Joiners who hang heavy timber outside doors that open outward need a butt hinge that a burglar can't defeat. The barrel of such a door stands in the open, where it can be attacked with a punch or a saw. The door must then stay in its frame, yet its owner must be able to lift it off without unscrewing the hinge.

Doors weigh up to 120 kg, are up to 1 m wide and hang on three hinges, the outer two 1.9 m apart. They stand in rain and dust, and nobody oils them. One stock item should serve left and right doors. It must look black and fit the pockets that joiners already rout, with their usual 4.5 x 40 mm countersunk screws (90 degree heads, 9 mm across). No screw head may stand proud.

It is a middle-priced trade product, bought by the box, so cost matters in every piece. We make 200,000 a year. We are a hardware maker with a toolroom, presses, machining and assembly. Local suppliers cast, mould, weld, turn, forge, sinter, heat treat, plate and paint.

| Need | Target or limit |
|---|---|
| Pocket for each half | 89 mm long, reaching 44.5 mm from the swing axis, corner radius 10 mm, at most 3 mm deep |
| Gap between the halves, shut | 2 to 4 mm, parallel |
| Opening | at least 180 degrees |
| Barrel | at most 17 mm across |
| Stand-out beyond the pocket's end, door hung | at most 5 mm |
| Whole door on one hinge | 1,200 N without yielding |
| Pull on the top hinge, someone hanging on the door | 600 N without yielding |
| Shut, with the barrel defeated | holds 6 kN across the hinge |
| Life, to EN 1935 | 200,000 cycles without oil |
| Force to start taking the hinge apart | 50 to 300 N |
| Play when new | at most 0.5 mm along the axis, 0.2 mm across it |

## Design

**What the door does to the hinge**

Three loads matter. The weight runs along the swing axis, and a badly fitted door can put all 1,200 N on one hinge. The overhang pulls the top hinge away from the frame with 1,200 N x 0.5 m / 1.9 m, about 316 N. Someone hanging on the door nearly doubles that, hence the 600 N. The third load comes only once, when a burglar has removed the barrel: 6 kN across the shut hinge.

**Holding the door without its barrel**

A pin riveted at both ends resists a punch, but not a saw, and the owner could no longer lift the door off. So I keep a loose pin and let something else hold the shut door. A steel stud on the door's leaf swings into a hole in the frame's leaf, and on into a hole drilled in the timber. Opening the door withdraws it.

The stud is 10 mm thick, tapers to 9.5 mm and stands 18.5 mm above its leaf, 30.5 mm from the axis. Across a 2.5 mm gap, the leaves must be forced 16 mm apart before its tip leaves the hole. It travels on an arc, so the hole has to be larger than the stud. The tip's rounded edge sweeps a radius of about 40.7 mm. That puts it 40.4 mm out in the plane of the other leaf's face, which lies 5 mm off the axis. The hole is an ellipse, 21.5 mm across the leaf and 19.5 mm along it. Its outer edge is at 41.25 mm, which leaves 0.8 mm. Centred on the stud, it also leaves slack toward the axis: shut, the stud stands 5.75 mm from the edge that it will bear on.

**Knuckles and gap**

Three knuckles make the hinge symmetric about its middle, so the pin can go in from either end and one item serves both hands. Five would do that too, but with four running joints and eight bearings instead of two and four. The door's leaf has one 41 mm knuckle, and the frame's leaf has two of 20.6 mm.

If both leaves ran straight into their knuckles, their faces would stand 5 mm either side of the axis, with a 10 mm gap when shut. I leave the frame leaf straight and crank only the door leaf, which brings its face to 2.5 mm from the axis and the gap to 2.5 mm. Cranking both would share the offset, but needs bending stations in both tools.

**Strip, and what bends it**

The 600 N pull acts on the pin and bends each leaf about its inner screws, 26.5 mm out. The frame leaf is the weaker because of its large hole. Counting the countersinks as fully cut away, about 52.5 mm of width is left there. Stress is 600 x 26.5 / (52.5 x 2.5² / 6), about 290 MPa. That rules out soft drawing strip. The door's weight asks for more: 1,200 N on one hinge puts an estimated 340 to 414 MPa on the roots of the notches beside the knuckles, up to 59 MPa more than S355 bears. So the strip is S500MC, which yields at 500 MPa, and is a cold-forming grade because the crank and curls bend along the rolling direction. It springs back more in the curls than S355 and wears the dies faster. In 2 mm strip the notch roots would see at least 414 x 2.5 / 2, about 518 MPa, which fails. Strip of 3 mm would use the whole pocket depth before coating. So both leaves are 2.5 mm.

At this volume they come from progressive dies: pierced, notched, trimmed, curled and parted off, with the crank added for the door leaf. That asks for one thickness and for gentle bends; the crank's inside radius is 3 mm. Each knuckle curls through 270 degrees and ends in a straight 4.5 mm tip, with an open seam under it. A mandrel then sizes the bore to 10 mm.

Four screws hold each leaf, in two rows so that they don't all stand on one line of grain. The 9.2 mm countersinks are coined. Seven notches round each hole give the displaced metal somewhere to go. A sharp-edged 9 mm head sits 0.4 mm below the face.

**Running dry**

Steel on steel needs oil. Ball bearings add pieces and have to be sealed from rain and grit. I use four moulded flanged bushes, one at each side of both joints. Their flanges carry the weight and their sleeves centre the pin.

The sliding face runs from 4.2 to 7.1 mm radius, 103 mm², so 1,200 N gives 11.7 MPa. Twist in the knuckle may raise one edge to about 50 MPa, an estimate to be tested, so I choose fibre-filled bearing grades with PTFE, good for about 80 MPa at rest. The door's bushes turn on the pin and are PBT-GF30, which hardly swells in the wet. The frame's bushes don't turn on it and can be PA6-GF30, so two unlike plastics rub at each joint. Walls near 1 to 1.6 mm and half a degree of draft suit the mould. Crush ribs take up the tolerance of the bore, and two keys in the knuckle's square corner stop the bush from turning.

**A pin that stays, and comes out**

The shank is 7.8 mm in 8 mm bushes. In double shear 600 N gives 300 / 47.8, about 6 MPa, so strength doesn't set its size. A 10 mm pin with the same sleeves would bring the barrel to about 17.2 mm, over the limit; mine is 15 mm.

Swinging tends to work a loose pin upward. A knurled neck, 10.06 mm over its crests, therefore grips the 10 mm end knuckle, which springs open slightly. Under the 15 x 3 mm head an 11 x 1 mm shoulder seats on the knuckle and leaves room for a screwdriver. The pin is supplied with its head 2.7 mm clear of the knuckle and 1.3 mm of full knurl engaged, and is driven home once the door hangs.

Pin and stud are cold headed from C10C wire, which wastes almost nothing and is soft enough for the stud's 8 mm tail to be riveted. The rivet head must not stand out of the leaf's back, so the leaf is pressed up into a 1.5 mm boss. The 1.4 mm head lies in the hollow behind it.

**Coating and assembly**

Steel parts get black zinc and an electrocoat. The end knuckles' bores and the pin's knurl and shank stay free of paint, which would upset both the grip and the running fit. The coating oven would spoil the plastic, so the order is fixed: rivet the stud, coat, press in the bushes, mesh the leaves, push the pin through. The frame's bushes enter from the 47.8 mm space between the end knuckles.

**Check against the brief**

- **Pocket:** met. Leaves reach 44.5 mm, are 89 mm long and 2.5 mm thick, with 10 mm corners. Screw heads sit below the face.
- **Gap:** met, 2.5 mm before coating, parallel.
- **Opening:** met. The loose hinge swings about 314 degrees from shut.
- **Barrel and stand-out:** met, 15 mm (just over 16 mm slantwise across the curls' tips) and 4 mm.
- **1,200 N on one hinge:** met by estimate, on the flanges and at the notches. I estimate 340 to 414 MPa at the roots of the notches beside the knuckles if only the screws hold the leaf, against 500 MPa. The door leaf's notch radius is just 0.3 mm, because a larger one runs further into the crank.
- **600 N pull:** not shown yet. The 290 MPa, against 500, is the bending stress averaged across the leaf's width. The peaks at the holes' edges and at the notch roots have to be worked out before release.
- **6 kN:** to be tested. Shear in the stud's tail is 6,000 / 50.3, about 119 MPa. Still to be worked out are the tail's bending and the strength of the 9.75 mm of frame leaf between the stud's hole and the barrel. The door can shift almost 6 mm before the stud bears.
- **200,000 cycles:** to be tested, with rain and dust. So is rust, as the pin's shank and the end knuckles' bores have only zinc.
- **Force to take apart:** missed at the upper end. I estimate 75 to 750 N over the tolerances, and most pins above 300 N. The curl is so stiff that no knurl size keeps a whole lot in the range. I protect the lower limit, since a loose pin climbs out; a tight one needs a punch or a screwdriver. The knurl must give way to a softer spring, such as a steel tolerance ring round the pin's neck. Its grip has to be worked out and tested over the tolerances, and it adds a piece.
- **Play:** not shown along the axis, missed across it, at least by the loosest of a lot. Drawn play is 0.4 mm along the axis, of which the coat takes 0.1, and 0.2 mm across it, less the zinc. Tolerances may open these to about 0.46 and 0.27 mm. Toward the pin's tip, its own play in the frame's bush can add to the latter. I drew the play that wide so that none binds. Another 0.1 mm between the end knuckles would turn the 0.46 into 0.56 mm, over the limit. Even 0.46 is too close to 0.5 mm for an estimate, so the tolerances of knuckles, flanges and coat must first be added up. Across the axis, the bushes must be reamed once pressed in and the pin fitted closer; that fit has to be worked out, tip included, and costs an operation.

The model that follows has neither the softer spring nor the closer fit across the axis yet. The hinge shouldn't be released until both are in it, as each answers a limit that you set.

design.py (build123d, millimetres) builds the pieces and their assembly, and ends with product, the parts list, where each made piece names the folder of its shop programs. Its other words: bodies: what moves as one, the first standing still; joins: how the copies of a body hold; joints: a tree, each at 0 in the pose drawn; holds_by: the pair that keeps a setting, or hand, or load; stops: copies that meet at the end of a range; order: each copy with the way it comes from, and how far; show: about six seconds of the product at work; stands: false if it is held, hung or bolted down; mounted: what a wall, door or bench holds; set: formed after fitting; comes_out: pulls right out; carries: the load of its use; yearly: how many are made in a year; spec: the ratings, loads, sizes and flows of such a product.

FILE: design.py
"""Security butt hinge, 89 x 89 mm: two curled leaves, four plain bushes, a loose pin and a stud."""
from math import asin, atan2, cos, degrees, hypot, radians, sin, tan

from build123d import *


# Both leaves. The pin's axis is their x axis, and they reach toward +y, face up.
LENGTH, WIDTH, T = 89, 89, 2.5
CORNER_R = 10  # suits a pocket routed with a 20 mm cutter
BORE, CURL = 10, 270  # a knuckle is sized on a mandrel, and ends in a straight tip
SEAM = 0.5  # left open under that tip

# Screw seats, for countersunk wood screws 4.5 x 40, whose 90 degree heads are 9 mm across
SCREWS = [(35, 26.5), (18, 35.5)]  # mirrored about the middle
STAR_POINTS = 7
STAR_OUT, STAR_OUT_R = 7.6, 0.5  # circle through the notches' corners, and their rounding
STAR_IN, STAR_IN_R = 5.5, 2  # the same for the teeth
SINK_D, SINK_LIP = 9.2, 0.3

# Hole leaf: flat, with two end knuckles
FORK_AT, FORK_R = 10, 1  # from the axis to the edge between the knuckles
STUD_AT, OVAL_L, OVAL_W = 30.5, 21.5, 19.5  # the stud's hole is longer across the leaf, for its arc

# Stud leaf: cranked, with the centre knuckle
MID_KNUCKLE = 41
SHUT_GAP = 2.5  # between the leaves when they are parallel
CRANK, CRANK_R = 60, 3
ROOT_AT, ROOT_R = 10.5, 0.3  # from the axis to the edges beside the knuckle
BOSS_D, BOSS_FLAT, BOSS_H = 17, 12.5, 1.5  # pressed up under the stud
HOLLOW_D, HOLLOW_FLAT, HOLLOW_R = 16, 13, 1  # the boss's hollow back takes the rivet's head

# Stud
STUD_H, STUD_D, STUD_TIP, STUD_TIP_R = 17, 10, 9.5, 0.8
FOOT_D, FOOT_H = 10.8, 0.5  # stands on the boss
RIVET_HOLE, RIVET_D, RIVET_H, RIVET_R = 8, 12, 1.4, 0.5  # its tail, and the head riveted on it

# Bushes: polyester in the door's leaf runs on polyamide in the frame's; both are fibre-filled, for 80 MPa at rest
FLANGE_T, BEVEL_L, BEVEL_H = 1.6, 0.7, 0.4  # the bevels of two flanges make a shallow groove
SLEEVE_L, SLEEVE_TIGHT = 8, 0.1  # tight at the root of its draft
RIBS, RIB_D, RIB_L, RIB_TIGHT = 7, 1, 6.5, 0.15  # crush ribs round the curl
KEY_D, KEY_AT, KEY_PLAY = 1.2, 2.5, 0.05  # a key lies on each flat of the knuckle's corner
BUSH_BORE, BUSH_LEAD = 8, 0.2
DRAFT = 0.5
END_PLAY = 0.4  # the coat takes 0.1 of it

# Pin
HEAD_D, HEAD_H, HEAD_R = BORE + 2 * T, 3, 0.3
HEAD_GAP = 2.7  # the head stands this far out until the pin is driven home
SHOULDER_D, SHOULDER_H = 11, 1  # driven home, it seats on the knuckle and leaves a gap for a screwdriver
NECK_TIGHT = 0.06  # over the knurl's crests; the curl springs on them, also where its bush has spread it
NECK_L, NECK_CONE = 4, 3
KNURL_TEETH, KNURL_DEPTH = 40, 0.3
PIN_L, PIN_PLAY, TIP_D, TIP_L = 85, 0.2, 6, 3  # zinc and pressed-in bush take a third of the play

REACH = WIDTH / 2
RI, RM, RO = BORE / 2, (BORE + T) / 2, BORE / 2 + T  # inside, middle and outside of a curl
CURL_TIP = RI - SEAM
FACE = RI - SHUT_GAP  # the stud leaf's face above the axis
CRANK_RM = CRANK_R + T / 2
RAMP = (FACE + RI - (RM + CRANK_RM) * (1 - cos(radians(CRANK)))) / sin(radians(CRANK))  # flat between crank and curl
CRANK_AT = (RM + CRANK_RM) * sin(radians(CRANK)) + RAMP * cos(radians(CRANK))
FORK = MID_KNUCKLE + 4 * FLANGE_T + END_PLAY  # between the end knuckles
PIN_D, NECK_D = BUSH_BORE - PIN_PLAY, BORE + NECK_TIGHT
PIN_HOME = SHOULDER_H - HEAD_GAP
SEATS = [(side * x, y, turn) for x, y in SCREWS for side, turn in ((-1, 0), (1, 180))]  # one notch points to the middle

# Angles of the stud leaf
DROOP = degrees(asin(RO / hypot(REACH, T - FACE)) - atan2(T - FACE, REACH))
SHUT = 180 + DROOP
EDGES_MEET = SHUT + degrees(asin(SHUT_GAP / REACH))
FOLDED_BACK = DROOP - 180 + degrees(asin(RO / hypot(ROOT_AT, T - FACE)) + atan2(T - FACE, ROOT_AT))


def star_corners(turn=0):
    """The corners of a toothed screw hole: x, y and rounding."""
    corners = []
    for i, (d, rounding) in enumerate([(STAR_OUT, STAR_OUT_R), (STAR_IN, STAR_IN_R)] * STAR_POINTS):
        angle = radians(turn + i * 180 / STAR_POINTS)
        corners.append((d / 2 * cos(angle), d / 2 * sin(angle), rounding))
    return corners


def screw_seat():
    """What one screw seat takes out of a leaf whose face is z = 0."""
    r = SINK_D / 2
    with BuildPart() as seat:
        with BuildSketch():
            with BuildLine():
                FilletPolyline([c[:2] for c in star_corners()], radius=[c[2] for c in star_corners()], close=True)
            make_face()
        extrude(amount=-T)
        with BuildSketch(Plane.XZ):
            Polygon((0, 0), (0, -SINK_LIP - r), (r, -SINK_LIP), (r, 0), align=None)
        revolve(axis=Axis.Z)
    return seat.part


def make_hole_leaf():
    seat = screw_seat()
    with BuildPart() as leaf:
        with BuildSketch(Plane.YZ):
            with BuildLine():
                flat = Line((REACH, -RM), (0, -RM))
                curl = JernArc(flat @ 1, flat % 1, RM, -CURL)
                Line(curl @ 1, curl @ 1 + (curl % 1) * CURL_TIP)
            trace(line_width=T)
        extrude(amount=LENGTH / 2, both=True)
        fillet(leaf.edges().filter_by(Axis.Z).group_by(Axis.Y)[-1], CORNER_R)
        with BuildSketch():
            RectangleRounded(FORK, 2 * FORK_AT, FORK_R)
            with Locations((0, STUD_AT)):
                Ellipse(OVAL_W / 2, OVAL_L / 2)
        extrude(amount=2 * RO, both=True, mode=Mode.SUBTRACT)
        with Locations([Location((x, y, -RI), turn) for x, y, turn in SEATS]):
            add(seat, mode=Mode.SUBTRACT)
    return leaf.part


def make_stud_leaf():
    seat = screw_seat()
    with BuildPart() as leaf:
        with BuildSketch(Plane.YZ):
            with BuildLine():
                flat = Line((REACH, FACE - T / 2), (CRANK_AT, FACE - T / 2))
                crank = JernArc(flat @ 1, flat % 1, CRANK_RM, CRANK)
                ramp = Line(crank @ 1, crank @ 1 + (crank % 1) * RAMP)
                curl = JernArc(ramp @ 1, ramp % 1, RM, -CURL)
                Line(curl @ 1, curl @ 1 + (curl % 1) * CURL_TIP)
            trace(line_width=T)
        extrude(amount=LENGTH / 2, both=True)
        fillet(leaf.edges().filter_by(Axis.Z).group_by(Axis.Y)[-1], CORNER_R)
        with BuildSketch():
            with GridLocations(LENGTH, 0, 2, 1):
                RectangleRounded(LENGTH - MID_KNUCKLE, 2 * ROOT_AT, ROOT_R)
        extrude(amount=2 * RO, both=True, mode=Mode.SUBTRACT)
        with Locations([Location((x, y, FACE), turn) for x, y, turn in SEATS]):
            add(seat, mode=Mode.SUBTRACT)
        with BuildSketch(Plane.XZ.offset(-STUD_AT)):  # boss
            with BuildLine():
                top, foot = (BOSS_FLAT / 2, FACE + BOSS_H), (BOSS_D / 2, FACE)
                Polyline(foot, (0, FACE), (0, FACE + BOSS_H), top)
                TangentArc(top, foot, tangent=(1, 0))
            make_face()
        revolve(axis=Axis((0, STUD_AT, 0), (0, 0, 1)))
        with Locations((0, STUD_AT, FACE - T + BOSS_H / 2)):
            Cone(HOLLOW_D / 2, HOLLOW_FLAT / 2, BOSS_H, mode=Mode.SUBTRACT)
            fillet(leaf.edges(Select.LAST).filter_by(GeomType.CIRCLE), HOLLOW_R)
            Hole(RIVET_HOLE / 2)
    return leaf.part


def make_stud():
    """As riveted; z = 0 is the foot's seat on the boss."""
    with BuildPart() as stud:
        with BuildSketch(Plane.XZ) as half:
            Polygon((0, -T - RIVET_H), (RIVET_D / 2, -T - RIVET_H), (RIVET_D / 2, -T), (RIVET_HOLE / 2, -T),
                    (RIVET_HOLE / 2, 0), (FOOT_D / 2, 0), (FOOT_D / 2, FOOT_H), (STUD_D / 2, 2 * FOOT_H),
                    (STUD_TIP / 2, STUD_H), (0, STUD_H), align=None)
            fillet(half.vertices().sort_by_distance((STUD_TIP / 2, STUD_H))[0], STUD_TIP_R)
            fillet([v for v in half.vertices() if 0 < v.Y < 3 * FOOT_H], FOOT_H)
            fillet(half.vertices().sort_by_distance((RIVET_D / 2, -T - RIVET_H))[0], RIVET_R)
        revolve(axis=Axis.Z)
    return stud.part


def make_door_bush():
    """z = 0 is the flange's seat on the knuckle; the sleeve points to -z, and its keys to +y."""
    inner, outer, lean = BUSH_BORE / 2, (BORE + SLEEVE_TIGHT) / 2, tan(radians(DRAFT))
    key = Vector(RI - KEY_PLAY - KEY_D / 2, KEY_AT).rotate(Axis.Z, 45)
    with BuildPart() as bush:
        with BuildSketch(Plane.XZ) as half:
            Polygon((inner, FLANGE_T), (inner + lean * (FLANGE_T + SLEEVE_L), -SLEEVE_L), (outer - lean * SLEEVE_L, -SLEEVE_L),
                    (outer, 0), (RO, 0), (RO, FLANGE_T - BEVEL_L), (RO - BEVEL_H, FLANGE_T), align=None)
            chamfer(half.vertices().sort_by_distance((inner, FLANGE_T))[0], BUSH_LEAD)
            chamfer(half.vertices().group_by(Axis.Y)[0], BUSH_LEAD)
        revolve(axis=Axis.Z)
        with BuildSketch():
            with PolarLocations((BORE + RIB_TIGHT - RIB_D) / 2, RIBS, -90 - CURL / 2, CURL, endpoint=True) as ribs:
                Circle(RIB_D / 2)
            with Locations((-key.X, key.Y), (key.X, key.Y)):
                Circle(KEY_D / 2)
        extrude(amount=-RIB_L)
        with Locations([place * Pos(0, 0, -RIB_L - RIB_D / 2) for place in ribs.locations]):
            Cone(0, RIB_D / 2, RIB_D)  # lead-in
    return bush.part


def make_frame_bush():
    """The same shape, in polyamide."""
    return make_door_bush()


def make_pin():
    """z = 0 is the underside of the head; the shank points to -z."""
    with BuildPart() as pin:
        with BuildSketch(Plane.XZ) as half:
            Polygon((0, -PIN_L), (TIP_D / 2, -PIN_L), (PIN_D / 2, TIP_L - PIN_L), (PIN_D / 2, -NECK_L - NECK_CONE),
                    (NECK_D / 2, -NECK_L), (NECK_D / 2, -SHOULDER_H), (SHOULDER_D / 2, -SHOULDER_H), (SHOULDER_D / 2, 0),
                    (HEAD_D / 2, 0), (HEAD_D / 2, HEAD_H), (0, HEAD_H), align=None)
            fillet([v for v in half.vertices() if v.X > 0 and v.Y >= 0], HEAD_R)
        revolve(axis=Axis.Z)
        with BuildSketch(Plane.XY.offset(-SHOULDER_H)):
            with PolarLocations(NECK_D / 2, KNURL_TEETH, start_angle=180 / KNURL_TEETH):
                RegularPolygon(KNURL_DEPTH, 4)
        extrude(amount=-NECK_L - NECK_CONE, mode=Mode.SUBTRACT)
    return pin.part


if __name__ == "__main__":
    barrel = Location((0, 0, RO))
    door = barrel * Rot(-DROOP, 0, 0)
    end_corner = barrel * Rot(CURL - 45, 0, 0)
    mid_corner = door * Rot(CRANK - 45, 0, 0)
    to_head, to_tip = Rot(0, 90, 0), Rot(0, -90, 0)
    frame_bush, door_bush = make_frame_bush(), make_door_bush()
    assembly = Compound(children=[
        barrel * Rot(0, 0, 180) * make_hole_leaf(),  # Hole leaf-1
        door * make_stud_leaf(),  # Stud leaf-1
        door * Pos(0, STUD_AT, FACE + BOSS_H) * make_stud(),  # Stud-1
        end_corner * Pos(-FORK / 2, 0, 0) * to_head * frame_bush,  # Frame bush-1
        end_corner * Pos(FORK / 2, 0, 0) * to_tip * frame_bush,  # Frame bush-2
        mid_corner * Pos(-MID_KNUCKLE / 2, 0, 0) * to_tip * door_bush,  # Door bush-1
        mid_corner * Pos(MID_KNUCKLE / 2, 0, 0) * to_head * door_bush,  # Door bush-2
        barrel * Pos(LENGTH / 2 + HEAD_GAP, 0, 0) * to_head * make_pin(),  # Pin-1
    ])

product = {
    "name": "Security butt hinge 89 x 89 with plain bearings",
    "yearly": 200000,
    "pieces": {  # the paint is an electrocoat over black zinc, bare on the pin's shank and in the end knuckles
        # Both leaves are of the cold-forming strip S500MC, as crank and curls are bent along its rolling direction
        "Hole leaf": {"folder": "hole_leaf", "material": "structural steel S500MC", "finish": "black paint"},
        "Stud leaf": {"folder": "stud_leaf", "material": "structural steel S500MC", "finish": "black paint"},
        "Stud": {"folder": "stud", "material": "cold-heading steel C10C", "finish": "black paint", "set": True},
        # Both bushes are of plain-bearing grades, with PTFE beside the fibre
        "Frame bush": {"folder": "frame_bush", "material": "PA6-GF30", "finish": "black plastic"},
        "Door bush": {"folder": "door_bush", "material": "PBT-GF30", "finish": "black plastic"},
        "Pin": {"folder": "pin", "material": "cold-heading steel C10C", "finish": "black paint"},
    },
    "bodies": {"frame": ["Hole leaf-1", "Frame bush-1", "Frame bush-2"],
               "door": ["Stud leaf-1", "Stud-1", "Door bush-1", "Door bush-2"], "pin": ["Pin-1"]},
    "joins": [
        ["Stud-1", "Stud leaf-1", "stake"],
        ["Frame bush-1", "Hole leaf-1", "press"], ["Frame bush-2", "Hole leaf-1", "press"],
        ["Door bush-1", "Stud leaf-1", "press"], ["Door bush-2", "Stud leaf-1", "press"],
    ],
    "joints": [
        {"name": "swing", "type": "hinge", "on": "frame", "moves": "door", "at": [0, 0, RO], "axis": [1, 0, 0],
         "range": [FOLDED_BACK, EDGES_MEET], "holds_by": "hand"},  # of the loose hinge; frame and wall stop a door sooner
        {"name": "draw pin", "type": "slide", "on": "frame", "moves": "pin", "at": [0, 0, RO], "axis": [1, 0, 0],
         "range": [PIN_HOME, PIN_L], "comes_out": True, "holds_by": ["Pin-1", "Hole leaf-1"]},  # the curl springs on the knurl
    ],
    "stops": [
        {"joint": "swing", "at": FOLDED_BACK, "between": ["Stud leaf-1", "Hole leaf-1"]},
        {"joint": "swing", "at": EDGES_MEET, "between": ["Stud leaf-1", "Hole leaf-1"]},
        {"joint": "draw pin", "at": PIN_HOME, "between": ["Pin-1", "Hole leaf-1"]},
    ],
    "order": [  # each leaf is coated before its bushes go in, the stud leaf after riveting
        {"put": ["Hole leaf-1"]},
        {"put": ["Frame bush-1"], "from": [1, 0, 0], "travel": SLEEVE_L + 2},
        {"put": ["Frame bush-2"], "from": [-1, 0, 0], "travel": SLEEVE_L + 2},
        {"group": "door leaf", "steps": [
            {"put": ["Stud leaf-1"]},
            {"put": ["Stud-1"], "from": [0, sin(radians(DROOP)), cos(radians(DROOP))], "travel": STUD_H},
            {"put": ["Door bush-1"], "from": [-1, 0, 0], "travel": SLEEVE_L + 2},
            {"put": ["Door bush-2"], "from": [1, 0, 0], "travel": SLEEVE_L + 2},
        ]},
        {"put": ["@door leaf"], "from": [0, 1, 0], "travel": 3 * RO},
        {"put": ["Pin-1"], "from": [1, 0, 0], "travel": PIN_L},
    ],
    "show": [
        {"move": {"swing": SHUT}, "seconds": 2},
        {"move": {"swing": SHUT - 90}, "seconds": 1},
        {"move": {"swing": SHUT}, "seconds": 1.2},
        {"move": {"swing": 0}, "seconds": 1.8},
    ],
    # All of a 120 kg door; it bears on the knuckle, as the door's other hinges keep the leaf from tilting
    "carries": [{"on": ["Stud leaf-1"], "newtons": 1200, "way": [-1, 0, 0]}],
    # With the pin out, the stud takes the 6 kN of a class 3 burglary test, where the shut hole leaf bears on it.
    "spec": {"size": [None, WIDTH, None], "grams": 230, "loads": [
        {"on": "Stud leaf-1", "newtons": 600, "way": [0, 0, 1], "at": [0, 0, 2 * RO]},
        {"on": "Stud-1", "newtons": 6000, "way": [0, cos(radians(DROOP)), -sin(radians(DROOP))],
         "at": list(Vector(0, STUD_AT, RM).rotate(Axis.X, -DROOP) + Vector(0, 0, RO))},
    ]},
    "stands": False,
    "mounted": ["Hole leaf-1"],  # on the frame; the stud leaf is screwed to the door and swings with it
}
